We build small service vehicles for delivery operators and sell through regional dealers. They ask for a four-wheel sidewalk delivery robot that takes hot meals from restaurants to customers.

1. Volume is 150 a year. Parts and labour should stay under US$4,500 each, and tooling for the whole robot under US$30,000. We are a sheet-metal and machining shop with two fitters for this line.
2. It carries 5 kg, including a 254 mm square pizza box lying flat, with food stacked at least 230 mm high.
3. Without its flag it measures at most 600 long, 550 wide and 620 mm high, and turns round within an 800 mm circle. One person lifts it into a van: 25 kg empty at most.
4. It reaches at least 5 km/h and runs 5 hours a charge at an average of 60 W. Our chargers suit 14.8 V lithium-ion packs.
5. Laden, it climbs 1:12 ramps, keeps 40 mm of ground clearance and survives driving off a 100 mm kerb. If link or power fails, it stops and holds on the ramp.
6. The front takes a 400 N knock.
7. The lid opens by itself to at least 70 degrees within 5 seconds. A hand may push it shut at any time without damage. No keyhole shows outside, yet staff can reach the food with a dead battery.
8. It carries our 110 x 80 mm computer board and a forward screen with 155 x 88 mm visible. It needs a stereo and two wide views ahead, one view to each side and one behind, five range beams ahead and two behind.
9. It works in rain and road splash, up to 35 °C.
10. The top of a flag stands at least 1.1 m above the ground.
11. One person with hand tools changes a wheel or battery at the roadside.

The designer's answer:

**What the street asks of each wheel**

I size at the brief's limits: 25 kg empty plus 5 kg, so 294 N, or 74 N a wheel.

- Ramp of 1:12: 294 N × 0.083 × 0.0825 m / 4 = 0.5 N m a wheel.
- Speed: a 165 mm tyre at 180 rpm gives 1.56 m/s, or 5.6 km/h.
- Energy: 60 W × 5 h = 300 Wh. A 14.8 V, 24 Ah pack holds 355 Wh.
- Kerb: 30 kg falling 100 mm brings 29 J, about 7.4 J a wheel.

**Turning, springing and covering it**

| Question | Chosen | Rejected, and why |
|---|---|---|
| Turning | Four fixed wheels, sides driven at different speeds | Steered wheels: each motor is 116 long, and 30° of lock swings its inner end 58 fore and aft, where the tub begins 37 from the axle |
| Drive | One gearmotor a wheel | One motor a side with belts: each belt spans 346 and must follow 32 of wheel travel |
| Ride | Two transverse arms and a shock at each wheel | Rigid axles: 7.4 J in about 10 mm of tyre squash peaks near 1.5 kN, above what the hub bearings stand |
| Body | Formed halves, bonded | Moulded halves: their tools would use up the tooling budget. One formed piece: the body is widest at mid-height, so it cannot leave its plug |

Skid turning has a price. With friction of 0.6, a turn on the spot takes 74 N × 0.6 × 173/213 × 0.0825 m = 3.0 N m a wheel, or 2.7 at a laden 27 kg. The motor is rated at 2 N m and peaks at 4, so such turns must be short.

The hold sits behind computer, main board and display board. Screen and cameras need depth behind the face anyway, and stacking these under the hold would raise the load.

**A wheel corner that fits all four places**

The bought gearmotor has a 26:1 planetary gearbox and a spring-applied brake of 0.1 N m. At the wheel that is 2.6 N m against the ramp's 0.5. A relay drops out when the link or supply fails, and the springs then hold the robot.

Kerbs must not load the gearbox shaft, so a steel hub runs in two 6001 bearings, 15 between centres, with the wheel's plane 23 beyond the outer one. That bearing sees (15 + 23)/15 = 2.53 times the wheel load and reaches its 2.36 kN static rating at 930 N. I estimate 800 N at full bump, still to be tested.

The arms are 120 long and let the wheel move 7 down and 25 up. The spring's 50 N/mm acts on a lever of 37.4 against 120, which gives 4.9 N/mm at the wheel, so the payload sinks the body by 2.5 mm. A polyurethane stop joins in from 12 mm up. At full bump the shock carries 800 × 117/40 = 2.3 kN. The lower arm's legs are 8.8 by 16. If one leg took all the bending and pull at the shock's hole, it would see 61 N m / 356 mm³ + 1.2 kN / 88 mm² = 185 MPa, under the 276 MPa yield of 6061-T6. The shock also twists the leg, which the web shares; that is to be tested. The shock's hole is tapped in both legs, so one arm fits every corner and we mill one batch of 600.

**A folded frame that need not fold perfectly**

The cost aim decides this: a tub, deck and two bulkheads from bent sheet, not a machined frame. Bends stray, so the pieces nest with 0.9 gaps. Shims fill these, and screw holes across bends are oversize. Flat plates outside the axles carry the outer pin ends and the shocks.

Off a 100 mm kerb the tub's floor grounds on the edge: midway between the axles it sinks by 50 and clears only 47, and when the front tyres have just come off, it would sink at the edge by 100 × 264/346 = 76. Two runners of slippery polyethylene, 24 wide and 250 long, are therefore stuck under the tub before the axles go in. They are only 2 thick, as thicker ones would lift more weight off the wheels that must drive it clear. Nose down, the floor slopes by 45/264 = 0.17 when the edge first bears, and by 45/173 = 0.26 midway. I take the runners' friction on stone as 0.25. At first that leaves at most 294 N × (0.25 − 0.17) = 24 N of drag, while the rear wheels carry 294 N × 91/264 = 101 N and can pull 0.6 × 101 = 61 N. Midway the slope alone outweighs that friction, and as unloaded wheels drop by 7, the front ones have landed by then and pull too. The friction is a guess and has to be measured.

The front bumper is a loop of 17.46 × 1.5 steel tube. With 400 N at its far end, 117 beyond the bracket, one rail alone sees 46.8 N m / 277 mm³ = 169 MPa, against 235.

**A lid that a hand may push**

A 120 N actuator pushes a crank with a lever of 28 at the shut lid. I estimate the lid at 0.9 kg with its centre 0.16 m from the hinge: 1.4 N m, or 50 N at the actuator. Its 50 stroke at 12 mm/s takes 4.2 s.

The actuator's foot stands on a sprung slide that gives way at 84 N, so the lid's weight does not push it down. A hand shutting the lid pushes it down at up to 178 N, below the 250 N that the actuator holds unpowered. The last 3 of the closing stroke load the same spring and pull the lid on to its seal.

The hinge pin stands 29 behind the slide's rail. Two strips of 6 beside the spring carry 178 N × 29.3 mm = 5.2 N m. In 4.76 sheet that is 115 MPa; in 3.04 it would be 282, above the 193 MPa yield of 5052-H32.

A solenoid bolt locks the lid. With a dead battery, staff remove four security screws and the face, pull a cord that draws the bolt, and lift the lid against the relief spring.

**Pieces by family**

| Pieces | Material | Process and what it asks |
|---|---|---|
| Shell halves, brow | ABS | Vacuum formed and painted; covers stray 1.2 a side, so bonded gaps are 2 |
| Under-tray, lid skin; visor | ASA; polycarbonate | Vacuum formed, trimmed |
| Hold liner | Polypropylene | Rotomoulded, as a sheet drawn 300 deep would thin at the corners |
| Face frame and surround, camera hood, rear spine | PA12 | Nylon powder printing; many seats without tools |
| Tub, deck, bulkheads, hinge frame | 5052-H32 | Laser cut and bent |
| Shock towers, hinge arms and blocks | 6061-T6 | Laser cut, precise holes finished afterwards |
| Arms, motor carriers | 6061-T6 | Milled; carriers turned first |
| Rims, bearing housings | 6061-T6 | Turned |
| Hubs, arm pins, eye posts | Stainless 303 | Turned |
| Bumper, rear guard | Steel S235 | Tube bent, brackets welded on |
| Face panel, sensor window, speaker grille | Acrylic | Laser cut, draped to the face's crown |

Motors, dampers, tyres, runners, battery, actuator, lock, sensors and computer are bought.

**Water, heat and cables**

The liner's flange roofs the electronics, and drains in the floor take what passes the hinges. A 60 mm fan draws air through foam in the floor and out of louvres in the tail. At an estimated 4 litres a second, 35 W warms it by 35 / (0.004 × 1.15 × 1005) = 8 K.

Motor cables enter the tub through glands. One sealed plug joins chassis and body. The face's leads are long enough to unplug with the face held off.

**Building and servicing**

The fitters build each hub, then the corners, then each axle between bulkhead and tower. Axles drop into the tub and are shimmed; shocks, wiring, deck, bumpers and wheels follow. The body is bonded in a jig round its screwed inner frame and set on four rubber mounts. Lid drive, face, visor, liner, lid, flag and battery follow.

A wheel comes off from outside after three M6 bolts and the hub cap's screw. The battery slides out sideways behind a door with two screws.

**Check against the brief**

1. Cost and tooling: not costed; parts, tools and the two fitters' hours for 150 a year have to be priced before release. Formed covers, folded sheet, printed brackets and common corners serve them.
2. Payload: met by the hold, 260 square and 259 high inside the bag.
3. Size: met, 516 × 484 × 556 over bumpers, valves and top screws. Turning circle: met, under 710. Mass: the design figure is 20 kg and my sum of the pieces is about 22, so within 25; to be weighed.
4. Speed: met, 5.6 km/h. Running time: met, 5.9 h at 60 W with a new pack, and 5 h until it fades to 85%. Voltage: met.
5. Ramp and holding: met, 0.5 N m a wheel against 2 from the motor and 2.6 from the brake. Clearance: met standing, about 47 laden and 45 under the runners against 40, but no more than 23 remains there for a moment at full bump. Whether the 40 must hold then too is still to be asked of the buyer; if so, the tub must rise by 17 or more. Kerb drop: to be tested. Of the travel I expect it to use 17 to 22 of the 25. The floor also grounds on the kerb's edge, where by calculation the wheels pull it clear on its runners if their friction is as low as assumed; a laden test at crawling pace has to show that the robot slides off and does not hang there.
6. Knock: met by calculation for the tube; bracket and screws to be tested.
7. Lid: met, 81 degrees in 4.4 s, of which unlocking takes 0.2. Hand closing: met by calculation for the rail; the printed slide is to be tested. No keyhole: met, only screws show. Access without power: met, but the face must come off.
8. Computer, screen, views and beams: met, with 110 × 80 and 155 × 88, a stereo and two wide cameras ahead, one to each side and one behind, five beams ahead and two behind.
9. Rain and heat: to be tested. The hinge slots are open and rely on drains.
10. Flag: met, its top at 1.25 m even when bowed by wind.
11. Roadside work: met, with hand tools.

The weak spots are spot turns above rated torque, for which the motors' heating must be worked out, the small margin of hub bearings at full bump, the shock posts' screws, whose clamping against 2.3 kN at 19 from the arm is not yet calculated, and the fitting time that shims and bonded joints cost.

design.py (build123d, millimetres) builds the pieces and their assembly, and ends with product, the parts list, where each made piece names the folder of its shop programs. Its other words: bodies: what moves as one, the first standing still; joins: how the copies of a body hold; joints: a tree, each at 0 in the pose drawn; stops: copies that meet at the end of a range; loops: pins that close a linkage; rolls: how it runs on the floor; springs: their two ends; cables: drawn only; order: each copy with the way it comes from, and how far; show: about six seconds of the product at work; along: threaded on before the wire is fixed; bends: pressed aside as the other moves; carries: the load of its use; yearly: how many are made in a year; spec: the ratings, loads, sizes and flows of such a product; drives: what moves each axis; tools: tool points with their payload; harnesses: wires and cables with their ends, holds and runs, cut to length. Part 1 of 5:

FILE: design.py
"""Four-wheel sidewalk delivery robot. It drives toward -y; its right side is -x."""
import math
from collections import defaultdict
from functools import cache
from itertools import accumulate, pairwise

from build123d import *


# ---------------------------------------------------------------- sizes: stock and holes
THIN, SHEET, THICK, HEAVY, PLATE = 1.52, 2.28, 3.04, 4.76, 7.94  # stock gauges
BEND_R = {THIN: 2, SHEET: 3, THICK: 4, HEAVY: 6}
CLEAR = {2: 2.4, 3: 3.4, 4: 4.5, 5: 5.5, 6: 6.6}  # clearance holes by thread
CLINCH_HOLE = {3: 4.2, 4: 5.4, 5: 6.4}  # for self-clinching nuts and standoffs
PILOT = {2.2: 1.7, 2.9: 2.3, 3.9: 3.1}  # for thread-forming screws
INSERT_D, INSERT_L = 4, 5  # heat-set inserts M3
PITCH = {3: 0.5, 4: 0.7, 5: 0.8, 6: 1}
LEAD, WELD_GAP = 0.5, 0.05  # lead-in chamfers; fit-up of welded pieces

# ---------------------------------------------------------------- sizes: wheels
TRACK, WHEELBASE = 426, 346
TYRE_D, TYRE_W, TREAD_DEPTH, TREAD_GROOVES = 165, 50, 1.2, 22
WHEEL_X, AXLE_Y, AXLE_Z = TRACK / 2, WHEELBASE / 2, TYRE_D / 2
RIM_D, RIM_LIP_D, RIM_DISH_D, RIM_HALF, RIM_WEB, RIM_LIP = 72, 78, 65, 23, 4, 2.5
RING_D, RING_T, RING_PRESS = 98, 4.5, 0.08
BEAD_HALF = RIM_HALF - RING_T
WHEEL_PCD, WHEEL_BOLTS, WASHER_T, ACCESS_D = 50, 3, 1.6, 7.5
VALVE_AT, VALVE_SLOT, VALVE_SLOT_DEPTH = 26, 9, 4.5
VALVE_D, VALVE_THREAD, VALVE_TIP = 7.7, 12, 29  # Schrader 8V1; its last 8 stand clear for a pump chuck of 17
CAP_D, CAP_H, CAP_WELL_D, CAP_FLOOR = 37, 17, 14, 12

# ---------------------------------------------------------------- sizes: wheel drive
MOTOR_X = 163  # the gearbox's face
MOTOR_D, GEARBOX_L, CAN_L, ENCODER_L = 42, 36, 52, 28
MOTOR_PILOT, MOTOR_PCD, MOTOR_SHAFT, MOTOR_FLAT, MOTOR_SHAFT_L = 25, 32, 8, 3, 20  # face of a 42 mm planetary gearbox
MOTOR_TAP_DEPTH, MOTOR_CABLE_D, HEAD_ROOM = 8.5, 6, 0.6
OUTLET_AT, OUTLET_R, OUTLET_DIP, OUTLET_W, OUTLET_L = -77, 30.5, 10, 9.5, 13  # the cable leaves the cap on the side away from its gland, and swings round to it in one wide bow
CARRIER_W, CARRIER_H, CARRIER_BACK, CARRIER_WALL, CARRIER_FRONT = 48, 58, 17, 3, 7
SLEEVE_D, SLEEVE_L, SLEEVE_BORE = 47, 63, 42.4
CORD, SLEEVE_GROOVE_D, SLEEVE_GROOVE_W, SLEEVE_GROOVE_AT = 1.5, 44.4, 2, 3 - SLEEVE_L  # O-rings, squeezed by a fifth
SPIGOT_D, SPIGOT_L, SPIGOT_BORE = 43, 2.8, 39.6
HOUSING_X = MOTOR_X + CARRIER_FRONT
HOUSING_D, HOUSING_L, HOUSING_FLANGE_D, HOUSING_FLANGE, HOUSING_PCD = 36, 32, 60, 4, 52
HOUSING_SCREW_ANGLES, HOUSING_TAP_DEPTH = (30, 150, 210, 330), 7.2  # between the wheel bolts
BEARING_BORE, BEARING_D, BEARING_W, BEARING_SPLIT = 12, 28, 8, 17.1  # 6001
BEARING_AT, SPACER_BORE, SPACER_D, SPACER_L = 1, 12.2, 15, 7  # the bearings stand apart, for the overhung wheel
SPACER_AT, OUTER_BEARING_AT, BEARING_END = BEARING_AT + BEARING_W, BEARING_AT + BEARING_W + SPACER_L, BEARING_AT + 2 * BEARING_W + SPACER_L
SHOULDER_BORE, SHOULDER_AT = 24, SPACER_AT + 0.1  # between the outer rings; narrower than the spacer, so that the balls are not pinched
SHAFT_GROOVE_D, SHAFT_GROOVE_W = 11.5, 1.1  # DIN 471, 12 x 1
SEAL_BORE, SEAL_D, SEAL_W, SEAL_DEPTH = 16, 30, 7, 7.3  # DIN 3760
HUB_START, HUB_FLANGE_D, HUB_FLANGE, HUB_PILOT_D, HUB_PILOT_L = -1.5, 62, 6, 20, 7.5
HUB_FACE = WHEEL_X - RIM_WEB - HOUSING_X
HUB_D_DEPTH, HUB_D_PLAY, HUB_DRILL_D, HUB_DRILL_DEPTH, HUB_TAP_DEPTH = 13, 0.03, 7, 20, 10
HUB_MOUTH_D, HUB_D_AT = 8.2, 1  # a round mouth leads the shaft to the D
HUB_DRILL_AT = (MOTOR_FLAT - HUB_DRILL_D / 2, 0, HUB_D_AT)  # the largest circle in the D

# ---------------------------------------------------------------- sizes: suspension
PIVOT_X, ARM_L, PIVOT_RISE = 36, 120, 22.5  # inner pivots
KNUCKLE_X, LOWER_Z, UPPER_Z = PIVOT_X + ARM_L, AXLE_Z - PIVOT_RISE, AXLE_Z + PIVOT_RISE
PIN_D, PIN_L, PIN_PLAY, PIN_TAP_DEPTH, PIN_BUSH_D = 10, 70, 0.04, 14, 12
PIN_SEAT_D, PIN_SPIGOT_D, PIN_SPIGOT_L = 7, 6.98, 2.7  # the pins' ends stand in reamed holes
KNUCKLE_D, KNUCKLE_BUSH_D, KNUCKLE_TAP_DEPTH = 8, 10, 12.5
LEG_IN, LEG_OUT, ARM_EYE_D, ARM_BLEND, FORK_R = 25.1, 33.9, 18, 10, 6
LOWER_LEG, UPPER_LEG = (-2, 16), (15, 11)  # bow and depth
LOWER_WEB, UPPER_WEB, LOWER_WEB_TOP, UPPER_WEB_FOOT = (28, 102), (84, 102), -3.5, 11.5  # cross webs, from the inner pivot; the motor clears the upper one up to 16 degrees
TROUGH_HALF, TROUGH_FLOOR = 10, -5.5  # in the lower web, where the motor dips at full droop
DROOP, BUMP = -3.3, 12  # degrees: 7 down and 25 up at the wheel, where the bump stop is squeezed by three tenths
SHOCK_FOOT, SHOCK_HEAD, SHOCK_OUT = (78, 58), (40, 142), 52.6  # x and z of the eyes; their plane from the axle
SHOCK_L = math.dist(SHOCK_FOOT, SHOCK_HEAD)
SHOCK_EYE, ACTUATOR_EYE = (9.05, 13, 7), (7.05, 10.5, 7.6)  # bore, outside, width
SHOCK_POST, ACTUATOR_POST = (16, 8.98, 7.5, 6.1), (12, 6.98, 8, 5.1)  # foot, journal and its length, bore
SHORT_FOOT, LONG_FOOT, FLAT_FOOT = 9, 15, 2
SPRING_AT, SPRING_D, SPRING_WIRE, SPRING_COILS, SPRING_FITTED, SPRING_FREE = 22, 24, 3.8, 5, 50, 52.6  # 50 N/mm
SHOCK_HOLE, SHOCK_TAP_DEPTH = (SHOCK_FOOT[0] - PIVOT_X, SHOCK_FOOT[1] - LOWER_Z), 12
SEAT_AT, PISTON_AT = SPRING_AT + SPRING_FITTED, 44  # from the upper eye
SHOCK_STROKE, BUFFER_D, BUFFER_T, BUFFER_MEETS = 20, 13, 14, 5.8  # the bump stop takes load from that angle on, 12 up at the wheel
SEAT_D, SEAT_H, SEAT_CUP, SEAT_CUP_D, SEAT_THREAD = 27.5, 9, 2, 24.6, 16

# ---------------------------------------------------------------- sizes: frame
TUB_Z, TUB_HALF, DECK_Z, DECK_HALF, TONGUE_HALF = 50, 100, 156.5, 124, 24
TUB_END, TOWER_Y, TUB_TOP = AXLE_Y - PIN_L / 2, AXLE_Y + PIN_L / 2, DECK_Z - SHEET
TOWER_FACE, TOWER_HALF, SKID_TOP = TOWER_Y + HEAVY, 49, 79
TOWER_BOLT_X, SKID_BOLT_Z, BUMPER_BOLT_Z = 14, 70, (92, 140)
BULKHEAD_FLANGE, BULKHEAD_BOLT_Y, BULKHEAD_BOLT_Z = 29, 120, (76, 128)
SHIM, FLOAT_HOLE, BRACKET_HOLE = 0.91, 7, 6  # folded pieces nest with a gap, which a shim of the gauge that fits takes up; M5 holes across bends are oversize
TONGUE_Y = TOWER_Y - SHIM
TUB_SETBACK = 2  # the tub ends short of the bulkheads' faces, so that an axle goes in clear of its skid
DECK_BOLTS = [(x, y) for x in (-115, 115) for y in (-122, 0, 122)]
GLAND_X, GLAND_Z = 12, 81
WEEPS, WEEP_D = [(x, y) for x in (-85, 85) for y in (-130, 130)], 3
RUNNER_X, RUNNER_SIZE = 58, (24, 250, 2)  # the floor slides off a kerb's edge on these; they lie clear of weeps and standoffs
MOUNTS, MOUNT_D, MOUNT_H, MOUNT_STUD = [(x, y) for x in (-70, 70) for y in (-74, 116)], 20, 15, 18
BATTERY_L, BATTERY_W, BATTERY_H, BATTERY_END, BATTERY_Y = 154, 90, 72, 59, 20
CRADLE_Z, CRADLE_START, CRADLE_LIP, DOCK_Z = TUB_Z + 14, -91.5, 12, 90
CRADLE_POSTS = [(x, BATTERY_Y + y) for x in (-75, 40) for y in (-28, 28)]
HATCH_W, HATCH_H, HATCH_Z, DOOR_W, DOOR_H, DOOR_SCREW_Y = 93, 75, 102, 136, 86, 58
DOOR_PAD_T, DOCK_HOLES, TRUNK_HOLE, TRUNK_COLLAR_D, TRUNK_COLLAR_T, COLLAR_SEAL_T = 8, 32, 26, 48, 9.5, 7
PLUG_PINS, PLUG_PIN_D, PLUG_W, PLUG_H, PLUG_DEPTH = (-5.5, 5.5), 4.5, 21, 10, 10  # XT90
FUNNEL, GRIP_HALF, GRIP_Z, GRIP_DEPTH, GRIP_LIP, GRIP_HOOK = 1.5, 36, (34, 56), 22, 4, 12  # the pack's lead-in and its handle
SWITCH_Y, SWITCH_Z, SWITCH_CUT = -80, 122, (28, 22)  # on the left side
CHARGE_Y, CHARGE_Z = 60, 122  # on the left side
TUBE_D, TUBE_WALL, LOOP_R, LOOP_GAP = 17.462, 1.5, 26, 0.6  # 11/16 inch tube
BUMPER_Y, BUMPER_Z, BUMPER_STRAIGHT, GUARD_STRAIGHT = 249, 151, 234, 170
BRACKET_HALF, GUSSET_X, APRON_HALF, APRON_DROP = 26, (120, 112), 92, 12

# ---------------------------------------------------------------- sizes: body
SKIN_ROWS = [  # level outlines: z, half width, front, rear, corner radius
    (166, 104, -186, 166, 20),
    (173, 128, -211, 194, 30),
    (200, 145, -230, 214, 32),
    (225, 153, -238, 227, 32),
    (255, 158, -242, 237, 32),
    (300, 161, -240, 243, 32),
    (380, 161, -240, 243, 32),
    (450, 160, -240, 240, 32),
    (485, 158, -238, 236, 33),
    (510, 154, -229, 231, 35),
    (531, 146, -205, 223, 36),
    (541, 131, -168, 207, 34),
    (544, 104, -120, 178, 26),
]
SIDE_R, END_R, WIDEST_Y = 2500, 1300, 45  # crown of the sides and of the ends
SKIN_BOTTOM, SKIN_TOP, FRONT_Y = SKIN_ROWS[0][0], SKIN_ROWS[-1][0], SKIN_ROWS[6][2]
WALL, BOND, BUTT, SEAM = 3, 2, 2, 1.5  # the shell; polyurethane in lapped and butted joints; open seams. Formed covers stray by up to 1.2 a side
LAP_OUT, LAP_IN = -WALL - BOND, -2 * WALL - BOND  # what is bonded behind the shell
TRAY_Z, FLOOR_Z, TRAY_TOP = SKIN_BOTTOM - LAP_OUT, SKIN_BOTTOM - LAP_IN, 224
CHIN_Z, TAIL_Z, RIM_Z, EAVES_Z, VISOR_Z, SILL_Z = 203, 213, 529, 531, 483, 496
CHIN_NOTCH_HALF, CHIN_NOTCH_H = 35, 4
BROW_FRONT, BROW_REAR, BROW_RAKE = -112, -88, 22
HEM = [(-270, CHIN_Z), (-196, CHIN_Z, 60), (-142, 215, 40), (-112, 202, 60), (40, 197, 600), (180, TAIL_Z, 60), (270, TAIL_Z)]  # the shell's lower edge: y, z
FACE_HALF, FACE_FLARE, FACE_BOTTOM, FACE_DEPTH = 122, 137, 295, -196
STRIP_HALF, STRIP_BOTTOM, STRIP_EAR, STRIP_PROUD, WINDOW_INSET = 111, 262, 306, 2, 2.8
PANE_T, PANEL_HALF, PANEL_Z = 3, 112, (331, 480)
GRILLE_HALF, GRILLE_TOP, GRILLE_Y, GRILLE_SCREWS = 97, 328, FRONT_Y - STRIP_PROUD, ((-36, 320), (36, 320))
SPEAKER_Z, SOUND_HOLES, SOUND_HOLE_D = 311, [7 * (k - 4.5) for k in range(10)], 4.5
SOUND_HALF, SOUND_RISE = 34, 5.5  # the frame is open behind the grille
FACE_T, FACE_TOP, FACE_LAP, FACE_SEAL_W = 6, VISOR_Z + SEAM - BUTT, 12, 4  # the face is the service panel
SERVICE_HALF, SERVICE_Z, SURROUND_IN = 101, (267.5, 474), LAP_IN - 2.5  # the opening behind it
FACE_SCREWS, FACE_HEAD_Y, FACE_PAD_Y = [(s * x, z) for s in (-1, 1) for x, z in ((111, 322), (118, 468))], -232.5, -224.5
EAR_SCREW = (117.5, 300)  # x, z
SCREEN_W, SCREEN_H, SCREEN_Z = 155, 88, 396
DISPLAY_Y, DISPLAY_HOLES = -223, (157, 115)  # 7 inch panel
RANGER_Y, RANGER_Z, RANGER_X, RANGER_HOLES = -230, 278.5, (-80, -40, 0, 40, 80), 30
STRIP_SCREW_Z = (269.5, 287.5)
CAMERA_Y, CAMERA_Z, CAMERA_X, CAMERA_HOLES = -196, 508, (-81, -27, 27, 81), ((-12, -12), (12, 12))
WIDE_X, STEREO_X, STEREO_SIZE = CAMERA_X[::3], CAMERA_X[1:3], (86, 30)  # the stereo camera looks through the inner bays
SIDE_CAMERA = (123, -150, 511)  # behind the visor's flanks
BAY_W, BAY_Y, BAY_Z, BAY_ARCH, HOOD_T = 50, -211, (497, 515), 8, 2
VISOR_T, VISOR_GAP, VISOR_REAR, VISOR_CORNER, VISOR_SCREW = 2, 1.5, -104, 18, (-120, 497)
HOOD_SCREW = (-144, 475)  # y, z
FLANK_SCREWS = ((VISOR_SCREW, 3, 2.9), (HOOD_SCREW, 2, 2.2))  # place, clearance size, thread
TAIL_EYE_Z, TAIL_WINDOW, TAIL_PAD_Y, TAIL_CAMERA_Y, TAIL_RANGER_X = 470, (120, 30), 227, 216, (-42, 42)
LOUVRE_Z, LOUVRE_WINDOW, LOUVRES, LOUVRE_PITCH, LOUVRE_GAP, LOUVRE_FALL = 402, (120, 46), 5, 7, 5, 7  # the cooling air's way out; the slats shed rain
SPINE_HALF, SPINE_RIBS, SPINE_RIB_T = 22, (-16, 0, 16), 5
MAST_BASE = [(-24, 520, 4), (-64, 526, 24), (-98, 512, 18), (-98, 474, 18), (-66, 455, 24), (-24, 463, 4)]  # y, z
MAST_BASE_X, MAST_BACKER_X, MAST_SCREWS = -172, -143.5, ((-38, 478), (-38, 502), (-56, 470))
MAST_FOOT, MAST_D, MAST_SOCKET = (-162, -87, 478), 6, 40
MAST_BOW_R, MAST_BOW, MAST_RAKE, MAST_HEADING = 1300, 27, 4, 135  # the rod bows in the wind
MAST_PLACE = Pos(MAST_FOOT) * Rot(0, 0, MAST_HEADING) * Rot(0, MAST_RAKE, 0)
PENNANT_HOIST, PENNANT_TIP, PENNANT_T, PENNANT_WRAP = 180, (220, -100), 0.5, 320
PENNANT_R, MAST_CAP_L = MAST_D / 2 + 0.05, 8
LID_Z, LID_EDGE_Z, LID_T, LID_TRIM, LID_FRONT = 532, RIM_Z + 1, 2.4, 0.2, BROW_REAR + 2
TOP_PLATE, TOP_PLATE_Y, TOP_PLATE_T, TOP_PLATE_LIFT = 140, 106, 4, 6
LID_CROWN = SKIN_TOP + 0.1  # the formed sheet hardly thins there
TOP_POSTS = [(x, TOP_PLATE_Y + y) for x in (-30, 30) for y in (-30, 30)]

# ---------------------------------------------------------------- sizes: inside the body
LINER_HALF, LINER_Y, LINER_T, LINER_R, LINER_DRAFT = 135.5, 53, 3, 7, 0.25
LINER_Z, LEDGE_Z, LINER_FRONT = 225, RIM_Z - LINER_T, LINER_Y - LINER_HALF
SEAL_T, LID_SEAL_W, SEAL_HALF = 4, 5, LINER_HALF + 2
FLANGE_INSET, FLANGE_FRONT, FLANGE_SLOT, RIM_TAPE = 3.6, BROW_REAR + 2, (98.5, 122.5, 190), 3
LINER_SCREWS, LINER_LUGS = [(-45, 212), (45, 212)], [(-110, 518), (110, 518)]  # x, y in the flange; x, z in the front wall
BAG_HALF, BAG_R, BAG_T, BAG_H, BAG_BASE_T = 131, 5, 1, 265, 10  # 260 square inside, for a pizza box of 254
BAG_Z = LINER_Z + LINER_T
FLOOR_HALF, FLOOR_ENDS, FLOOR_RAILS, FLOOR_TOP = 92, (-176, 160), (-50, 80), FLOOR_Z + SHEET
FAN_AT, FAN_W, FAN_H, FAN_BORE, FAN_LIFT = (18, -107), 60, 25, 57, 12  # blows 4 litres a second up through the bay, which 35 W warm by 8 K
FAN_HOLES = [(u, v) for u in (-25, 25) for v in (-25, 25)]  # those of a 60 mm fan
FILTER_T, FILTER_GRIP, OUTLET_FILTER, VENT_BARS, VENT_BAR_W, VENT_PITCH = 5, 0.5, (114, 39), 5, 2.5, 9.5
DRAINS, DRAIN_D = [(x, y) for x in (-90, 90) for y in (-148, 148)], 5
SOCKET_AT, SOCKET_HOLE, SOCKET_FLAT = (-30, -85), 16.5, 6.75
RACK_Y, RACK_HALF, RACK_TOP, RACK_STUDS, RACK_POSTS = -171, 130, 480, ((-66, -152), (66, -152)), ((-104, 502), (104, 502))
PORTAL_Y, PORTAL_HALF, PORTAL_STUDS, PORTAL_SCREWS = 202.3, 109, ((-72, 138), (72, 138)), ((-25, 506), (25, 506))
PORTAL_BACK, PORTAL_TOP, ADJUST = PORTAL_Y + HEAVY, 515, 2  # slotted holes give ADJUST each way
HINGE_Y, HINGE_Z, HINGE_X, HINGE_EYE_D, HINGE_BUSH_D, HINGE_PIN_D, HINGE_PIN_L = 234, 524, 99, 14, 8, 6, 18
HINGE_PIN_SEAT = HINGE_PIN_D - 0.02  # reamed under size, for a press fit
HINGE_BLOCK_Z, HINGE_ARM_Y, HINGE_NOTCH = (490, 505), (194.5, 202.3), (89.5, 110.5, 510)
HINGE_BLOCK_X, HINGE_ARM_X, HINGE_TAP_DEPTH, LID_CORE_T = HINGE_X - PLATE / 2, HINGE_X + 5, 9, 8
CRANK_PIN, STOP_PIN, HORN_R = (206, 501), (222, 523), 15  # y, z
RELIEF_X, RELIEF_Y, RELIEF_Z, RELIEF_WINDOW, RELIEF_WINDOW_R, RAIL_HALF = 75, PORTAL_Y + HEAVY / 2, 380, 114, 2, 20.5  # the sprung slide that carries the actuator's foot
RELIEF_D, RELIEF_WIRE, RELIEF_COILS, RELIEF_FREE = 25, 2.5, 17, 156  # 2 N/mm: it gives way at 84 N, and at 180 N the open lid is pushed shut
SLIDE_HALF, SLIDE_REACH, SLIDE_T, SLIDE_WALL, SLIDE_PLAY, SLIDE_SCREWS = 28.5, 62, 6, 2, 0.3, ((-24, 40), (24, 14))
ACTUATOR_STROKE, OVERTRAVEL = 50, 3  # the lid is shut before the stroke ends; the rest draws the slide up against its spring
ACTUATOR_FOOT, CRANK_FACE = (RELIEF_Y, RELIEF_Z + OVERTRAVEL), HINGE_ARM_X + PLATE / 2
ACTUATOR_X, ACTUATOR_L = CRANK_FACE + FLAT_FOOT + ACTUATOR_POST[2] / 2, math.dist(CRANK_PIN, ACTUATOR_FOOT)
NUT_WALL = 3  # between the slide's nut and its post
LOBE_R, LID_SENSOR_X, LID_SENSOR_Z, LID_SENSOR_GAP = 6.5, -104, (462, 476), 1
HINGE_BLOCK_SCREWS = [(x, PORTAL_Y, z) for x in (-HINGE_BLOCK_X, HINGE_BLOCK_X) for z in HINGE_BLOCK_Z]
LID_SENSOR_SCREWS = [(LID_SENSOR_X, PORTAL_Y, z) for z in LID_SENSOR_Z]
PANEL_INSET, PANEL_CORNER, BRACE_HALF, BRACE_Y = 6.6, (140, 217, 50), 110, (150, 207)
LOCK_X, LOCK_Y, LOCK_Z = 0, -83, 524  # under the brow; y is the face that the bolt leaves
LOCK_L, LOCK_W, LOCK_H, LOCK_BASE_W, LOCK_BASE_T = 27, 15, 17, 29, 1.2
LOCK_SCREWS = [(LOCK_X + x, LOCK_Y - LOCK_L / 2) for x in (-11, 11)]
BOLT_W, BOLT_Z, BOLT_STROKE, BOLT_PLAY, BOLT_HOLE = 7, 512, 10, 2, 13  # the play is more than the seal's squeeze
RELEASE_Z, RELEASE_EYE_Y, CORD_GUIDE_Y, CORD_LUG, CORD_HOLE = BOLT_Z + BOLT_W / 2, LOCK_Y - LOCK_L - 5, -136, (-223, 478), 2.5  # the bolt's release cord is tied off behind the face
STRIKER_Y, STRIKER_HALF, STRIKER_BAR, STRIKER_STUDS = LOCK_Y + 5.5, 17, 8, ((-10, -61), (10, -61))
PATCH_AT, COAX_X = (-91, -15), -116
BOARD_T = 1.6
BOARDS = {"Chassis board": (164, 76), "Main board": (110, 84), "Display board": (62, 60), "Rear board": (96, 70)}
BOARD_MARGIN = 4.5  # from the edges to the fixing holes
MAIN_FUSE_AT, FUSE_PEG_D = (57.5, -22), 2.4  # on the chassis board
BATTERY_PADS_AT, BATTERY_PADS_PITCH, BATTERY_PAD_HOLE = (74, -18), 14, 4.4  # the battery's leads are soldered in
CHASSIS_BOARD_AT, REAR_BOARD_AT = (0, -88), (0, 40)  # x, y
BOARD_RESTS, BOARD_REST_D, BOARD_REST_H = ((-22, -74), (22, -74)), 11, 5  # back the chassis board where fuses and plugs are pushed in
MAIN_BOARD_AT, DISPLAY_BOARD_AT, COMPUTER_AT, USB_HUB_AT = (-66, 335), (-95, 445), (64, 335), (0, 402)  # x, z
COMPUTER_SIZE, MODEMS_AT = (110, 80), ((78, 446), (112, 446))
COMPUTER_PORTS = {  # on the carrier: across, up, size
    "hdmi": (34, 28, (16, 7, 10)), "hub": (13, 28, (14, 7, 14)), "tail": (-5, 28, (14, 7, 14)), "modem 1": (-23, 28, (14, 7, 14)),
    "modem 2": (-41, 24, (14, 7, 14)), "power": (50, -18, (6, 8, 7)), "serial": (50, 6, (5, 10, 6)),
}
SINK_AT, SINK_H = -12, 16
USB_HUB_SIZE, MODEM_SIZE, AERIAL_SIZE, PATCH_SIZE = (100, 22, 14), (28, 60, 12), (70, 16, 1), (25, 25, 7)
AERIAL_X, AERIAL_Y = (-52, 52), -102
DISPLAY_PORT_Z, DISPLAY_POWER_X, USB_PORTS = 442, -62, (-39, -19, 19, 39)
POST_H = 8

X, Y, Z = Vector(1, 0, 0), Vector(0, 1, 0), Vector(0, 0, 1)
SIDES = (-1, 1)
UP = (Align.CENTER, Align.CENTER, Align.MIN)
DOWN = (Align.CENTER, Align.CENTER, Align.MAX)


# ---------------------------------------------------------------- sketch helpers
def outline(*corners):
    """A face through corners (u, v) or (u, v, radius)."""
    spots = [Vector(c[0], c[1]) for c in corners]
    turns = []
    for k, (corner, here) in enumerate(zip(corners, spots)):
        back, on = (spots[k - 1] - here).normalized(), (spots[(k + 1) % len(spots)] - here).normalized()
        if len(corner) > 2 and corner[2]:
            half = math.radians(back.get_angle(on)) / 2
            reach, crest = corner[2] / math.tan(half), corner[2] / math.sin(half) - corner[2]
            turns.append((here + back * reach, here + (back + on).normalized() * crest, here + on * reach))
        else:
            turns.append((here,))
    edges = []
    for turn, following in pairwise(turns + turns[:1]):
        if len(turn) == 3:
            edges.append(Edge.make_three_point_arc(*turn))
        if (turn[-1] - following[0]).length > 1e-6:
            edges.append(Edge.make_line(turn[-1], following[0]))
    face = Face(Wire(edges))
    return face if face.normal_at().Z > 0 else -face


def symmetric(*corners):
    """The outline of which the corners are the half at +u."""
    return outline(*corners, *[(-c[0], *c[1:]) for c in reversed(corners)])


def oblong(u0, u1, v0, v1, radius=0):
    return outline((u0, v0, radius), (u1, v0, radius), (u1, v1, radius), (u0, v1, radius))


def folded(gauge, *corners):
    """The section of bent sheet that lies to the left of a line through the corners."""
    spots = [Vector(*c) for c in corners]
    lefts = [Z.cross((b - a).normalized()) for a, b in pairwise(spots)]
    near, far = [], []
    for spot, before, after in zip(spots, lefts[:1] + lefts, lefts + lefts[-1:]):
        across, turn = spot + (before + after) * (gauge / (1 + before.dot(after))), before.cross(after).Z
        radii = (0, 0) if abs(turn) < 1e-9 else (BEND_R[gauge] + gauge, BEND_R[gauge])[:: 1 if turn > 0 else -1]
        near.append((spot.X, spot.Y, radii[0]))
        far.append((across.X, across.Y, radii[1]))
    return outline(*near, *reversed(far))


def along_x(sketch, start, end, mode=Mode.ADD):
    """Extrudes a side view (y, z)."""
    return extrude(Plane.YZ.offset(start) * sketch, end - start, dir=X, mode=mode)


def along_y(sketch, start, end, mode=Mode.ADD):
    """Extrudes a front view (x, z)."""
    return extrude(Plane.XZ.offset(-start) * sketch, end - start, dir=Y, mode=mode)


def along_z(sketch, start, end, mode=Mode.ADD):
    """Extrudes a plan (x, y)."""
    return extrude(Plane.XY.offset(start) * sketch, end - start, dir=Z, mode=mode)


def turned(*corners, mode=Mode.ADD):
    """Revolves corners (diameter, z) or (diameter, z, radius) about Z."""
    return revolve(Plane.XZ * outline(*[(c[0] / 2, *c[1:]) for c in corners]), Axis.Z, mode=mode)


def posts(spots, way, diameter, length, mode=Mode.ADD):
    add([Solid.make_cylinder(diameter / 2, length, Plane(tuple(spot), z_dir=way)) for spot in spots], mode=mode)


def holes(spots, way, diameter, depth):
    posts(spots, way, diameter, depth, Mode.SUBTRACT)


def tapped(spots, way, size, depth):
    """Blind threads, drilled two pitches deeper."""
    holes(spots, way, size, depth)
    holes(spots, way, size - PITCH[size], depth + 2 * PITCH[size])


def bolt_circle(pcd, count, first, z=0):
    angles = [math.radians(first + 360 * k / count) for k in range(count)]
    return [(pcd / 2 * math.cos(a), pcd / 2 * math.sin(a), z) for a in angles]


def fixings(size, centre=(0, 0), margin=BOARD_MARGIN):
    """The four corner holes of a board."""
    return [(centre[0] + a * (size[0] / 2 - margin), centre[1] + b * (size[1] / 2 - margin)) for a in SIDES for b in SIDES]


def hexagon(across_flats):
    return outline(*[c[:2] for c in bolt_circle(across_flats / math.cos(math.pi / 6), 6, 0)])


def swung(point, centre, degrees):
    """A point of a linkage after it has turned about a centre."""
    arm = (Vector(*point) - Vector(*centre)).rotate(Axis.Z, degrees)
    return centre[0] + arm.X, centre[1] + arm.Y


SHOCK_OUTSTROKE = math.dist(swung(SHOCK_FOOT, (PIVOT_X, LOWER_Z), DROOP), SHOCK_HEAD) - SHOCK_L


def crank_angle(length):
    """At the hinge, between the crank pin and the foot of an actuator of that length."""
    crank, base = (math.dist(point, (HINGE_Y, HINGE_Z)) for point in (CRANK_PIN, ACTUATOR_FOOT))
    return math.degrees(math.acos((crank**2 + base**2 - length**2) / (2 * crank * base)))


LID_STOP = crank_angle(ACTUATOR_L + ACTUATOR_STROKE) - crank_angle(ACTUATOR_L)  # 87 degrees; with the slide at rest the lid opens by 81

# ---------------------------------------------------------------- the body's skin, from which all covers are cut
SKIN_STEPS = [0, *accumulate(math.dist(a[:2], b[:2]) for a, b in pairwise(SKIN_ROWS))]


@cache
def skin_curves():
    """A fair curve (size, z) through each column of the rows."""
    def slope(column, row):
        return Vector(SKIN_ROWS[row + 1][column] - SKIN_ROWS[row][column], 0) / (SKIN_STEPS[row + 1] - SKIN_STEPS[row])
    return [Edge.make_spline([Vector(row[k], row[0]) for row in SKIN_ROWS], [slope(k, 0), slope(k, -2)], parameters=SKIN_STEPS, scale=False).geom_adaptor() for k in (1, 2, 3, 4)]


def skin_plan(step):
    """Ends and middles of the eight arcs of a level outline, each with its outward direction."""
    (half, z), (front, _), (rear, _), (radius, _) = (tuple(Vector(curve.Value(step)))[:2] for curve in skin_curves())
    side = Vector(half - SIDE_R, WIDEST_Y, z)

    def corner(end, way):
        span, toward = (end - side).length, (end - side).normalized()
        reach = ((SIDE_R - radius) ** 2 - (END_R - radius) ** 2 + span**2) / (2 * span)
        centre = side + toward * reach + Z.cross(toward) * way * math.sqrt((SIDE_R - radius) ** 2 - reach**2)
        first, last = (centre - end).normalized(), (centre - side).normalized()
        return [(centre + out * radius, out) for out in (first, (first + last).normalized(), last)]

    left = [*corner(Vector(0, front + END_R, z), -1), (Vector(half, WIDEST_Y, z), X), *reversed(corner(Vector(0, rear - END_R, z), 1))]
    right = [tuple(Vector(-v.X, v.Y, v.Z) for v in pair) for pair in reversed(left)]
    return [(Vector(0, front, z), -Y), *left, (Vector(0, rear, z), Y), *right]


def arcs_through(points):
    return Wire([Edge.make_three_point_arc(points[k - 1], points[k], points[k + 1]) for k in range(0, len(points), 2)])


@cache
def skin(offset=0):
    """The body as one solid, grown or shrunk square to its surface."""
    rings = []
    for angle in range(0, 181, 10):  # sections lie closest at floor and roof
        step = SKIN_STEPS[-1] * (1 - math.cos(math.radians(angle))) / 2
        plans = zip(skin_plan(step), skin_plan(step + 1e-4), skin_plan(step - 1e-4))
        rings.append(arcs_through([spot + Z.cross(out).cross(above - below).normalized() * offset for (spot, out), (above, _), (below, _) in plans]))
    return Solid.make_loft(rings)


def skin_level(z, inset):
    """The skin's plan at the height of one of its rows, drawn in by inset."""
    step = SKIN_STEPS[[row[0] for row in SKIN_ROWS].index(z)]
    return Face(arcs_through([spot - out * inset - Z * z for spot, out in skin_plan(step)]))


def on_flank(y, z, side, offset=0):
    """A point on the skin's side, and the outward normal there."""
    spot, normal = max(skin().find_intersection_points(Axis((0, y, z), X)), key=lambda hit: hit[0].X * side)
    return spot + normal * offset, normal


def on_nose(x, z, offset=0):
    """A point on the skin's front, and the outward normal there."""
    spot, normal = min(skin().find_intersection_points(Axis((x, 0, z), Y)), key=lambda hit: hit[0].Y)
    return spot + normal * offset, normal


def on_crown(x, z, front):
    """A point on a pane that follows the crown of the face, and the outward normal there."""
    normal = Vector(x, -math.sqrt(END_R**2 - x**2)) / END_R
    return Vector(0, front + END_R, z) + normal * END_R, normal


def crowned(front, thickness):
    """The plan of a pane that follows the crown of the face."""
    with BuildSketch() as band:
        with Locations((0, front + END_R)):
            Circle(END_R)
            Circle(END_R - thickness, mode=Mode.SUBTRACT)
        add(oblong(-150, 150, -300, 0), mode=Mode.INTERSECT)
    return band.sketch


# ---------------------------------------------------------------- covers
def hem_cut():
    return outline(*HEM, (270, 150), (-270, 150))


def chin_cut():
    """The front view of the shell's lower edge, with the notch in its middle."""
    return symmetric((200, 150), (200, CHIN_Z), (CHIN_NOTCH_HALF + CHIN_NOTCH_H, CHIN_Z, 6), (CHIN_NOTCH_HALF - CHIN_NOTCH_H, CHIN_Z + CHIN_NOTCH_H, 8))


def hood_cut(grow=0):
    """The side view of the opening under the visor."""
    rear, sill, low = BROW_FRONT + grow, SILL_Z - grow, VISOR_Z - grow
    return outline((rear, 570), (rear, EAVES_Z + 2), (rear - BROW_RAKE, sill, 26 + grow), (-186, sill, 20), (-206, low, 10), (-270, low), (-270, 570))


def face_cut(grow=0):
    """The front view of the opening for face and sensor strip."""
    strip, half, flare = STRIP_HALF + grow, FACE_HALF + grow, FACE_FLARE + grow
    return symmetric((strip, STRIP_BOTTOM - grow, 16 + grow), (strip, STRIP_EAR - grow / 3), (half, 324 - grow / 3, 40), (half, 462 - grow / 3, 40), (flare + 10, VISOR_Z + 14 - grow / 3), (flare + 10, 570))


def tail_cut(grow=0):
    half, rise = TAIL_WINDOW[0] / 2 + grow, TAIL_WINDOW[1] / 2 + grow
    return oblong(-half, half, TAIL_EYE_Z - rise, TAIL_EYE_Z + rise, 10 + grow)


def louvre_cut(grow=0):
    half, rise = LOUVRE_WINDOW[0] / 2 + grow, LOUVRE_WINDOW[1] / 2 + grow
    return oblong(-half, half, LOUVRE_Z - rise, LOUVRE_Z + rise, 8 + grow)


def service_cut(grow=0):
    return oblong(-SERVICE_HALF - grow, SERVICE_HALF + grow, SERVICE_Z[0] - grow, SERVICE_Z[1] + grow, 5 + grow)


def hinge_cut():
    return oblong(*HINGE_NOTCH, 570, 3.3)


def strip_outline(grow=0):
    half, ear, top = STRIP_HALF + grow, STRIP_EAR + grow, FACE_BOTTOM + grow
    return symmetric((half, STRIP_BOTTOM - grow, 16 + grow), (half, ear, 4), (96, ear, 6), (80, top, 10))


def grille_outline(grow=0):
    return symmetric((77 + grow / 2, FACE_BOTTOM + 2 - grow, 8 + grow), (GRILLE_HALF + 1.5 * grow, 313, 8 + grow), (GRILLE_HALF - 8 + grow / 2, GRILLE_TOP + grow, 8 + grow))


def panel_outline(grow=0):
    return oblong(-PANEL_HALF - grow, PANEL_HALF + grow, PANEL_Z[0] - grow, PANEL_Z[1] + grow, 8 + grow)


def screen_outline(grow=0):
    half, rise = SCREEN_W / 2 + grow, SCREEN_H / 2 + grow
    return oblong(-half, half, SCREEN_Z - rise, SCREEN_Z + rise, 3 + grow)


def flank_holes(place, diameter, sides=SIDES):
    for side in sides:
        spot, normal = on_flank(*place, side, 4)
        holes([spot], -normal, diameter, 19)


def ear_holes(diameter, sides=SIDES):
    for side in sides:
        spot, normal = on_nose(side * EAR_SCREW[0], EAR_SCREW[1], 1)
        holes([spot], -normal, diameter, 13)


@cache
def make_left_shell():
    with BuildPart() as shell:
        add(skin())
        along_x(oblong(-300, 300, 100, RIM_Z), BUTT / 2, 200, Mode.INTERSECT)  # the one shell is formed in halves, whose bonded seams are filled and painted
        add(skin(-WALL), mode=Mode.SUBTRACT)
        for opening in (hem_cut(), hood_cut()):
            along_x(opening, -10, 200, Mode.SUBTRACT)
        along_y(face_cut(), -270, FACE_DEPTH, Mode.SUBTRACT)
        along_y(chin_cut(), -270, -215, Mode.SUBTRACT)
        for opening in (tail_cut(), louvre_cut(), hinge_cut()):
            along_y(opening, 200, 270, Mode.SUBTRACT)
        for place, size, _ in FLANK_SCREWS:
            flank_holes(place, CLEAR[size], [1])
        ear_holes(CLEAR[2], [1])
    return shell.part


@cache
def make_right_shell():
    with BuildPart() as shell:
        mirror(make_left_shell(), Plane.YZ)
        holes([(MAST_BASE_X, y, z) for y, z in MAST_SCREWS], X, CLEAR[4], 40)
    return shell.part


@cache
def make_brow():
    with BuildPart() as brow:  # the shell's bridge between visor and lid, formed apart
        add(skin())
        along_x(oblong(BROW_FRONT, BROW_REAR, RIM_Z + BUTT, 600), -200, 200, Mode.INTERSECT)
        add(skin(-WALL), mode=Mode.SUBTRACT)
    return brow.part


@cache
def make_under_tray():
    with BuildPart() as tray:
        add(skin(LAP_OUT))
        along_z(oblong(-200, 200, -300, 300), 100, TRAY_TOP, Mode.INTERSECT)
        add(skin(LAP_IN), mode=Mode.SUBTRACT)
        floor_holes(TRAY_Z - 1)
        holes([(x, y, TRAY_Z - 1) for x, y in DRAINS], Z, DRAIN_D, 6)  # rain that passes the hinges runs down the shell and out
    return tray.part


def floor_holes(z):
    """For the rubber mounts, the cooling air and the trunk's socket."""
    for spots, diameter in ((MOUNTS, CLEAR[6]), ([FAN_AT], FAN_BORE), ([SOCKET_AT], SOCKET_HOLE)):
        holes([(x, y, z) for x, y in spots], Z, diameter, 6)


def visor_outline():
    return outline((VISOR_REAR, 570), (VISOR_REAR, VISOR_Z, VISOR_CORNER), (-270, VISOR_Z), (-270, 570))


@cache
def make_visor():
    with BuildPart() as visor:
        add(skin(VISOR_GAP + VISOR_T))
        along_x(visor_outline(), -200, 200, Mode.INTERSECT)
        add(skin(VISOR_GAP), mode=Mode.SUBTRACT)
        flank_holes(VISOR_SCREW, CLEAR[3])
    return visor.part


@cache
def make_visor_tape():
    with BuildPart() as tape:  # laid round the visor's edge
        add(skin(VISOR_GAP))
        along_x(visor_outline() - (hood_cut() & oblong(-300, 0, VISOR_Z + 10, 600)), -200, 200, Mode.INTERSECT)
        add(skin(), mode=Mode.SUBTRACT)
        flank_holes(VISOR_SCREW, CLEAR[3])
    return tape.part


def lid_plan(inset):
    return skin_level(EAVES_Z, inset) & oblong(-200, 200, LID_FRONT, 300)


@cache
def make_lid_skin():
    with BuildPart() as lid:
        add(skin())
        along_z(lid_plan(LID_TRIM), LID_EDGE_Z, 600, Mode.INTERSECT)
        add(skin(-LID_T), mode=Mode.SUBTRACT)
        holes([(x, y, LID_Z) for x, y in TOP_POSTS], Z, CLEAR[4], 20)
    return lid.part


@cache
def make_top_plate():
    with BuildPart() as plate:
        with BuildSketch():
            with Locations((0, TOP_PLATE_Y)):
                RectangleRounded(TOP_PLATE, TOP_PLATE, 5)
            with Locations(TOP_POSTS):
                Circle(2, mode=Mode.SUBTRACT)
        extrude(amount=TOP_PLATE_T)
    return plate.part


def ranger_seats(across, y, z, way):
    """A window and two pilot holes for each rangefinder."""
    for x in across:
        along_y(oblong(x - 11.5, x + 11.5, z - 6.5, z + 6.5, 6), y - way, y + 20 * way, Mode.SUBTRACT)
    holes([(x + s * RANGER_HOLES / 2, y, z) for x in across for s in SIDES], Y * way, PILOT[2.2], 6)


def camera_screws(x, y, z, way):
    return [(x - way * u, y, z + v) for u, v in CAMERA_HOLES]


def side_camera_screws(side):
    x, y, z = SIDE_CAMERA
    return [(side * x, y + side * u, z + v) for u, v in CAMERA_HOLES]


def stereo_holes():
    return fixings(STEREO_SIZE, margin=3)


def speaker_screws():
    return [(s * 40, RANGER_Y, SPEAKER_Z) for s in SIDES]


@cache
def make_face_frame():
    display_screws = [(x, DISPLAY_Y, z) for x, z in fixings(DISPLAY_HOLES, (0, SCREEN_Z), 0)]
    with BuildPart() as frame:
        add(skin() & along_y(face_cut(-SEAM), -270, -207, Mode.PRIVATE))  # flush with the shell
        along_z(oblong(-200, 200, -300, 0), FACE_TOP, 600, Mode.SUBTRACT)
        add(skin(-FACE_T), mode=Mode.SUBTRACT)
        along_y(service_cut(-1.5) - service_cut(-4) - oblong(-200, 200, 0, FACE_BOTTOM), FRONT_Y + 5, DISPLAY_Y)  # rib against the seal's push
        posts([(x, FACE_HEAD_Y, z) for x, z in FACE_SCREWS], Y, 7.5, FACE_PAD_Y - FACE_HEAD_Y)  # pads that set the seal's squeeze
        along_y(oblong(-100, 100, 269, 288, 4) + oblong(-45, 45, 280, 325, 4) + screen_outline(5), FRONT_Y + 4, RANGER_Y)  # seats of rangefinders, speaker and display
        raised = along_z(crowned(FRONT_Y - STRIP_PROUD, 5.5), 250, 340, Mode.PRIVATE)
        add(raised & along_y(strip_outline(-SEAM), -270, -200, Mode.PRIVATE))
        for pane, seat in ((panel_outline(0.3), FRONT_Y + PANE_T), (grille_outline(0.3), GRILLE_Y + PANE_T), (strip_outline(0.3 - WINDOW_INSET), FRONT_Y)):  # recesses
            add(along_z(crowned(seat - 10, 10), 250, 490, Mode.PRIVATE) & along_y(pane, -270, -200, Mode.PRIVATE), mode=Mode.SUBTRACT)
        along_y(screen_outline(), -270, -200, Mode.SUBTRACT)
        along_y(oblong(-SOUND_HALF, SOUND_HALF, SPEAKER_Z - SOUND_RISE, SPEAKER_Z + SOUND_RISE, 5), -270, RANGER_Y, Mode.SUBTRACT)
        ranger_seats(RANGER_X, RANGER_Y, RANGER_Z, -1)
        posts(display_screws, -Y, 7, DISPLAY_Y - RANGER_Y + 3)
        holes(display_screws, -Y, PILOT[2.9], 9)
        holes(speaker_screws(), -Y, PILOT[2.2], 6)
        holes([(0, FRONT_Y - 1, z) for z in STRIP_SCREW_Z], Y, PILOT[2.2], 9)
        grille_holes(PILOT[2.2])
        holes([(x, FACE_HEAD_Y, z) for x, z in FACE_SCREWS], -Y, 6.8, 6)
        holes([(x, FACE_HEAD_Y, z) for x, z in FACE_SCREWS], Y, 3.8, FACE_PAD_Y - FACE_HEAD_Y)
    return frame.part


def surround_reach(foot, top):
    """The lap round the face's opening, with a strap down the shell's front seam."""
    return along_y((face_cut(FACE_LAP) + oblong(-SPINE_HALF, SPINE_HALF, foot, STRIP_BOTTOM)) & oblong(-200, 200, 0, top), -270, FACE_DEPTH, Mode.PRIVATE)


def face_recess():
    """Takes the face and its seal."""
    add(along_y(face_cut(), -270, FACE_DEPTH, Mode.PRIVATE) - skin(LAP_IN), mode=Mode.SUBTRACT)


@cache
def make_face_surround():
    """Bonded behind the shell. The face is screwed to it from outside."""
    pads, (lug_y, lug_z) = [(x, FACE_PAD_Y, z) for x, z in FACE_SCREWS], CORD_LUG
    with BuildPart() as room:
        add(skin(SURROUND_IN))
        holes([(x, y + INSERT_L + 3, z) for x, y, z in pads], -Y, 12, 20)  # bosses
        along_x(oblong(-240, lug_y + 3.5, lug_z - 3.5, lug_z + 3.5, 3), LOCK_X - 2, LOCK_X + 2, Mode.SUBTRACT)  # lug for the release cord
    with BuildPart() as surround:
        add(skin(LAP_OUT) & surround_reach(TRAY_TOP + BUTT, FACE_TOP))
        add(room.part, mode=Mode.SUBTRACT)
        face_recess()
        along_y(service_cut(), -270, FACE_DEPTH, Mode.SUBTRACT)
        holes(pads, -Y, 8.8, 10)
        holes(pads, Y, INSERT_D, INSERT_L + 1.5)
        holes([(LOCK_X - 3, *CORD_LUG)], X, CORD_HOLE, 6)
        ear_holes(PILOT[2.2])
    return surround.part


@cache
def make_face_seal():
    with BuildPart() as tape:  # the face squeezes it by a third
        add(skin(LAP_IN + RIM_TAPE))
        along_y(service_cut(FACE_SEAL_W) - service_cut(), -270, FACE_DEPTH, Mode.INTERSECT)
        add(skin(LAP_IN), mode=Mode.SUBTRACT)
    return tape.part


def grille_holes(diameter):
    for x, z in GRILLE_SCREWS:
        spot, normal = on_crown(x, z, GRILLE_Y)
        holes([spot + normal], -normal, diameter, 11.5)


@cache
def make_speaker_grille():
    with BuildPart() as grille:
        along_z(crowned(GRILLE_Y, PANE_T), 290, 340)
        along_y(grille_outline(), -270, -200, Mode.INTERSECT)
        holes([(x, -270, SPEAKER_Z) for x in SOUND_HOLES], Y, SOUND_HOLE_D, 70)
        grille_holes(CLEAR[2])
    return grille.part


@cache
def make_face_panel():
    with BuildPart() as panel:
        along_z(crowned(FRONT_Y, PANE_T), 300, 500)
        along_y(panel_outline(), -270, -200, Mode.INTERSECT)
        along_y(screen_outline(), -270, -200, Mode.SUBTRACT)
    return panel.part


@cache
def make_sensor_window():
    with BuildPart() as window:
        along_z(crowned(FRONT_Y - PANE_T, PANE_T), 250, 320)
        along_y(strip_outline(-WINDOW_INSET), -270, -200, Mode.INTERSECT)
        holes([(0, -270, z) for z in STRIP_SCREW_Z], Y, CLEAR[2], 70)
    return window.part


def hood_flange():
    """The side view of what is bonded behind shell and brow."""
    foot = VISOR_Z + SEAM
    tab = [(HOOD_SCREW[0] + y, z) for y, z in ((-14, foot), (-6, HOOD_SCREW[1] - 5), (6, HOOD_SCREW[1] - 5), (14, foot))]
    return outline((-270, foot), *tab, (-100, foot), (LINER_FRONT + 3, LEDGE_Z - 18), (LINER_FRONT + 3, LEDGE_Z), (BROW_REAR, LEDGE_Z), (BROW_REAR, 570), (-270, 570))

@cache
def make_camera_hood():
    camera_posts = [spot for x in WIDE_X for spot in camera_screws(x, CAMERA_Y, CAMERA_Z, -1)] + [(u, CAMERA_Y, CAMERA_Z + v) for u, v in stereo_holes()]
    rack_posts = [(x, RACK_Y - THIN, z) for x, z in RACK_POSTS]
    reach = CAMERA_X[-1] + BAY_W / 2
    with BuildSketch() as bays:  # four bays under one arch
        with BuildLine():
            Polyline((-reach, BAY_Z[1]), (-reach, BAY_Z[0]), (reach, BAY_Z[0]), (reach, BAY_Z[1]))
            ThreePointArc((reach, BAY_Z[1]), (0, BAY_Z[1] + BAY_ARCH), (-reach, BAY_Z[1]))
        make_face()
        with Locations([((a + b) / 2, CAMERA_Z) for a, b in pairwise(CAMERA_X)]):
            Rectangle(CAMERA_X[1] - CAMERA_X[0] - BAY_W, 60, mode=Mode.SUBTRACT)
    with BuildPart() as room:  # what stays hollow behind the hood
        add(skin(LAP_IN))
        add(skin(-HOOD_T) & along_x(hood_cut(-6), -200, 200, Mode.PRIVATE))
        add(along_z(oblong(-200, 200, -270, FACE_DEPTH), VISOR_Z, VISOR_Z + 4, Mode.PRIVATE) - skin(SURROUND_IN), mode=Mode.SUBTRACT)  # foot over the face surround
        along_y(oblong(-reach - 2, reach + 2, BAY_Z[0] - 2.5, 560), -270, BAY_Y + 3, Mode.SUBTRACT)  # camera wall
        for side in SIDES:
            holes(side_camera_screws(side), X * side, 6, 30)  # posts
            for place, _, _ in FLANK_SCREWS:
                spot, normal = on_flank(*place, side)
                holes([spot], -normal, 9, 14)  # bosses
        along_z(oblong(LOCK_X - LOCK_BASE_W / 2, LOCK_X + LOCK_BASE_W / 2, LOCK_Y - LOCK_L, BROW_REAR - 2), LOCK_Z, 560, Mode.SUBTRACT)  # pad for the lock
        along_y(oblong(LOCK_X - 4, LOCK_X + 4, RELEASE_Z - 4, 560, 3.5), CORD_GUIDE_Y - 3, CORD_GUIDE_Y + 3, Mode.SUBTRACT)  # leads the release cord in line with the bolt
        along_z(oblong(-170, 170, BROW_REAR - 3, BROW_REAR), LOCK_Z, 560, Mode.SUBTRACT)  # apron, against which the rim is sealed
    with BuildPart() as hood:
        add(skin() & along_x(hood_cut(-SEAM), -200, 200, Mode.PRIVATE))
        add(skin(LAP_OUT) & along_x(hood_flange(), -200, 200, Mode.PRIVATE))
        add(room.part, mode=Mode.SUBTRACT)
        along_y(bays.sketch, -270, BAY_Y, Mode.SUBTRACT)
        holes([(x, BAY_Y - 1, CAMERA_Z) for x in CAMERA_X], Y, 15, 5)
        posts(camera_posts, -Y, 6, CAMERA_Y - BAY_Y - 2)
        holes(camera_posts, -Y, PILOT[2.2], 7)
        posts(rack_posts, -Y, 7.5, RACK_Y - THIN - BAY_Y - 2)
        holes(rack_posts, -Y, PILOT[2.9], 10)
        for x, z in LINER_LUGS:
            along_y(oblong(x - 5, x + 5, z - 5, LEDGE_Z), LINER_FRONT - 10, LINER_FRONT)
            holes([(x, LINER_FRONT, z)], -Y, PILOT[2.9], 10)
        for side in SIDES:
            holes([(side * SIDE_CAMERA[0], *SIDE_CAMERA[1:])], X * side, 15, 30)
            holes(side_camera_screws(side), X * side, PILOT[2.2], 7)
        holes([(x, y, LOCK_Z) for x, y in LOCK_SCREWS], Z, PILOT[2.9], 10)
        holes([(LOCK_X, CORD_GUIDE_Y - 3, RELEASE_Z)], Y, CORD_HOLE, 6)
        for place, _, thread in FLANK_SCREWS:  # these pilots are drilled through the shell's holes after bonding
            flank_holes(place, PILOT[thread])
    return hood.part


def spine_reach(foot):
    shoulder = LOUVRE_Z - LOUVRE_WINDOW[1] / 2 - 10
    return along_y(symmetric((SPINE_HALF, foot), (SPINE_HALF, shoulder, 20), (70, shoulder, 6), (70, LEDGE_Z)), 190, 270, Mode.PRIVATE)


def outlet_outline(grow=0):
    half, rise = OUTLET_FILTER[0] / 2 + grow, OUTLET_FILTER[1] / 2 + grow
    return oblong(-half, half, -rise, rise, 3 + grow)


@cache
def make_rear_spine():
    """Laps the shell's rear seam, and carries the rear sensors and the air outlet."""
    outlet, tail = Pos(0, LOUVRE_Z + LOUVRE_FALL), SKIN_ROWS[6][3] + 1
    camera_posts = camera_screws(0, TAIL_CAMERA_Y, TAIL_EYE_Z, 1)
    with BuildPart() as room:
        add(skin(LAP_IN))
        along_y(oblong(-80, 80, TAIL_EYE_Z - 17, TAIL_EYE_Z + 17), TAIL_PAD_Y, 270, Mode.SUBTRACT)
        along_y(oblong(-54, 54, 500, 540), PORTAL_BACK, 270, Mode.SUBTRACT)
        for x in SPINE_RIBS:
            along_y(oblong(x - SPINE_RIB_T / 2, x + SPINE_RIB_T / 2, TRAY_TOP, TAIL_EYE_Z), TAIL_PAD_Y, 270, Mode.SUBTRACT)
        along_y(outlet * outlet_outline(1.5), TAIL_PAD_Y - FILTER_T, 270, Mode.SUBTRACT)
    with BuildPart() as louvres:
        for k in range(LOUVRES):
            sill = LOUVRE_Z + (k - (LOUVRES - 1) / 2) * LOUVRE_PITCH - LOUVRE_GAP / 2
            slot = outline((tail, sill), (tail, sill + LOUVRE_GAP), (TAIL_PAD_Y, sill + LOUVRE_FALL + LOUVRE_GAP), (TAIL_PAD_Y, sill + LOUVRE_FALL))
            along_x(slot, 3 - OUTLET_FILTER[0] / 2, OUTLET_FILTER[0] / 2 - 3)
        for x in SPINE_RIBS[::2]:
            along_y(oblong(x - SPINE_RIB_T / 2, x + SPINE_RIB_T / 2, TRAY_TOP, TAIL_EYE_Z), TAIL_PAD_Y, 270, Mode.SUBTRACT)
    with BuildPart() as spine:
        add(skin(LAP_OUT) & spine_reach(TRAY_TOP + BUTT))
        for window in (tail_cut(-SEAM), louvre_cut(-SEAM)):
            add(skin() & along_y(window, 200, 270, Mode.PRIVATE))
        add([room.part, louvres.part], mode=Mode.SUBTRACT)
        along_y(outlet * outlet_outline(), TAIL_PAD_Y - FILTER_T, TAIL_PAD_Y, Mode.SUBTRACT)  # the filter's pocket
        ranger_seats(TAIL_RANGER_X, TAIL_PAD_Y, TAIL_EYE_Z, 1)
        holes([(0, TAIL_PAD_Y, TAIL_EYE_Z)], Y, 14.6, 20)
        posts(camera_posts, Y, 6, TAIL_PAD_Y - TAIL_CAMERA_Y)
        holes(camera_posts, Y, PILOT[2.2], 7)
        holes([(x, PORTAL_BACK, z) for x, z in PORTAL_SCREWS], Y, PILOT[2.9], 10)
        holes([(x, y, LEDGE_Z) for x, y in LINER_SCREWS], -Z, PILOT[2.9], 10)
    return spine.part


def bond_line(reach):
    """Adhesive behind the shell, and between its halves, as far as a lap reaches."""
    add(skin(-WALL) & reach)
    add(skin() & (reach & along_x(oblong(-300, 300, 100, 600), -BUTT / 2, BUTT / 2, Mode.PRIVATE)))


@cache
def make_tray_bond():
    with BuildPart() as bond:
        bond_line(along_x(oblong(-270, 270, CHIN_Z + CHIN_NOTCH_H, TRAY_TOP) - hem_cut(), -200, 200, Mode.PRIVATE))
        add(skin(LAP_OUT), mode=Mode.SUBTRACT)
    return bond.part


@cache
def make_spine_bond():
    with BuildPart() as bond:
        bond_line(spine_reach(TRAY_TOP))
        add(skin(LAP_OUT), mode=Mode.SUBTRACT)
        for window in (tail_cut(), louvre_cut()):
            along_y(window, 200, 270, Mode.SUBTRACT)
    return bond.part


@cache
def make_surround_bond():
    with BuildPart() as bond:  # it also closes the gap up to the hood
        bond_line(surround_reach(TRAY_TOP, FACE_TOP + BUTT))
        add(skin(SURROUND_IN), mode=Mode.SUBTRACT)
        add(skin(LAP_OUT) & along_z(oblong(-200, 200, -300, 0), 200, FACE_TOP, Mode.PRIVATE), mode=Mode.SUBTRACT)
        face_recess()
        ear_holes(CLEAR[2])
    return bond.part


@cache
def make_hood_bond():
    with BuildPart() as bond:
        add(skin(-WALL) & along_x((hood_flange() - hood_cut()) & oblong(FACE_DEPTH, 0, 400, 600), -200, 200, Mode.PRIVATE))
        add(skin() & along_x(oblong(BROW_FRONT, BROW_REAR, RIM_Z, RIM_Z + BUTT), -200, 200, Mode.PRIVATE))  # under the brow's ends
        add(skin(LAP_OUT), mode=Mode.SUBTRACT)
        for place, size, _ in FLANK_SCREWS:
            flank_holes(place, CLEAR[size])
    return bond.part


@cache
def make_mast_base():
    with BuildPart() as base:
        along_x(outline(*MAST_BASE), MAST_BASE_X, -140)
        fillet(base.faces().sort_by(Axis.X)[0].edges(), 3.5)
        add(skin(), mode=Mode.SUBTRACT)
        holes([MAST_FOOT], Plane(MAST_PLACE).z_dir, MAST_D + 0.2, 60)
        holes([(MAST_BASE_X + 5, y, z) for y, z in MAST_SCREWS], X, PILOT[3.9], 30)
    return base.part


@cache
def make_mast_backer():
    """Spreads the mast's load inside the shell."""
    with BuildPart() as backer:
        along_x(oblong(-65, -26, 460, 511, 8), MAST_BASE_X, MAST_BACKER_X)
        add(skin(-WALL), mode=Mode.INTERSECT)
        holes([(MAST_BASE_X, y, z) for y, z in MAST_SCREWS], X, CLEAR[4], 40)
    return backer.part


@cache
def make_mast():
    with BuildPart() as mast:
        Cylinder(MAST_D / 2, MAST_SOCKET, align=UP)
        revolve(mast.faces().sort_by(Axis.Z)[-1], Axis((MAST_BOW_R, 0, MAST_SOCKET), Y), MAST_BOW)
        extrude(mast.faces().filter_by(GeomType.PLANE).sort_by(Axis.Z)[-1], PENNANT_HOIST + MAST_CAP_L)
    return mast.part


@cache
def make_mast_cap():
    with BuildPart() as cap:  # blunts the rod's tip
        turned((MAST_D, 0), (MAST_D + 2, 0), (MAST_D + 2, MAST_CAP_L + 2, 2.5), (0, MAST_CAP_L + 2), (0, MAST_CAP_L - 1), (MAST_D, MAST_CAP_L - 1))
    return cap.part


@cache
def make_pennant():
    with BuildPart() as pennant:
        along_y(outline((0, 0), PENNANT_TIP, (0, PENNANT_HOIST)), PENNANT_R, PENNANT_R + PENNANT_T)
        revolve(Plane.YZ * oblong(PENNANT_R, PENNANT_R + PENNANT_T, 0, PENNANT_HOIST), Axis.Z, PENNANT_WRAP)  # sleeve round the rod
    return pennant.part
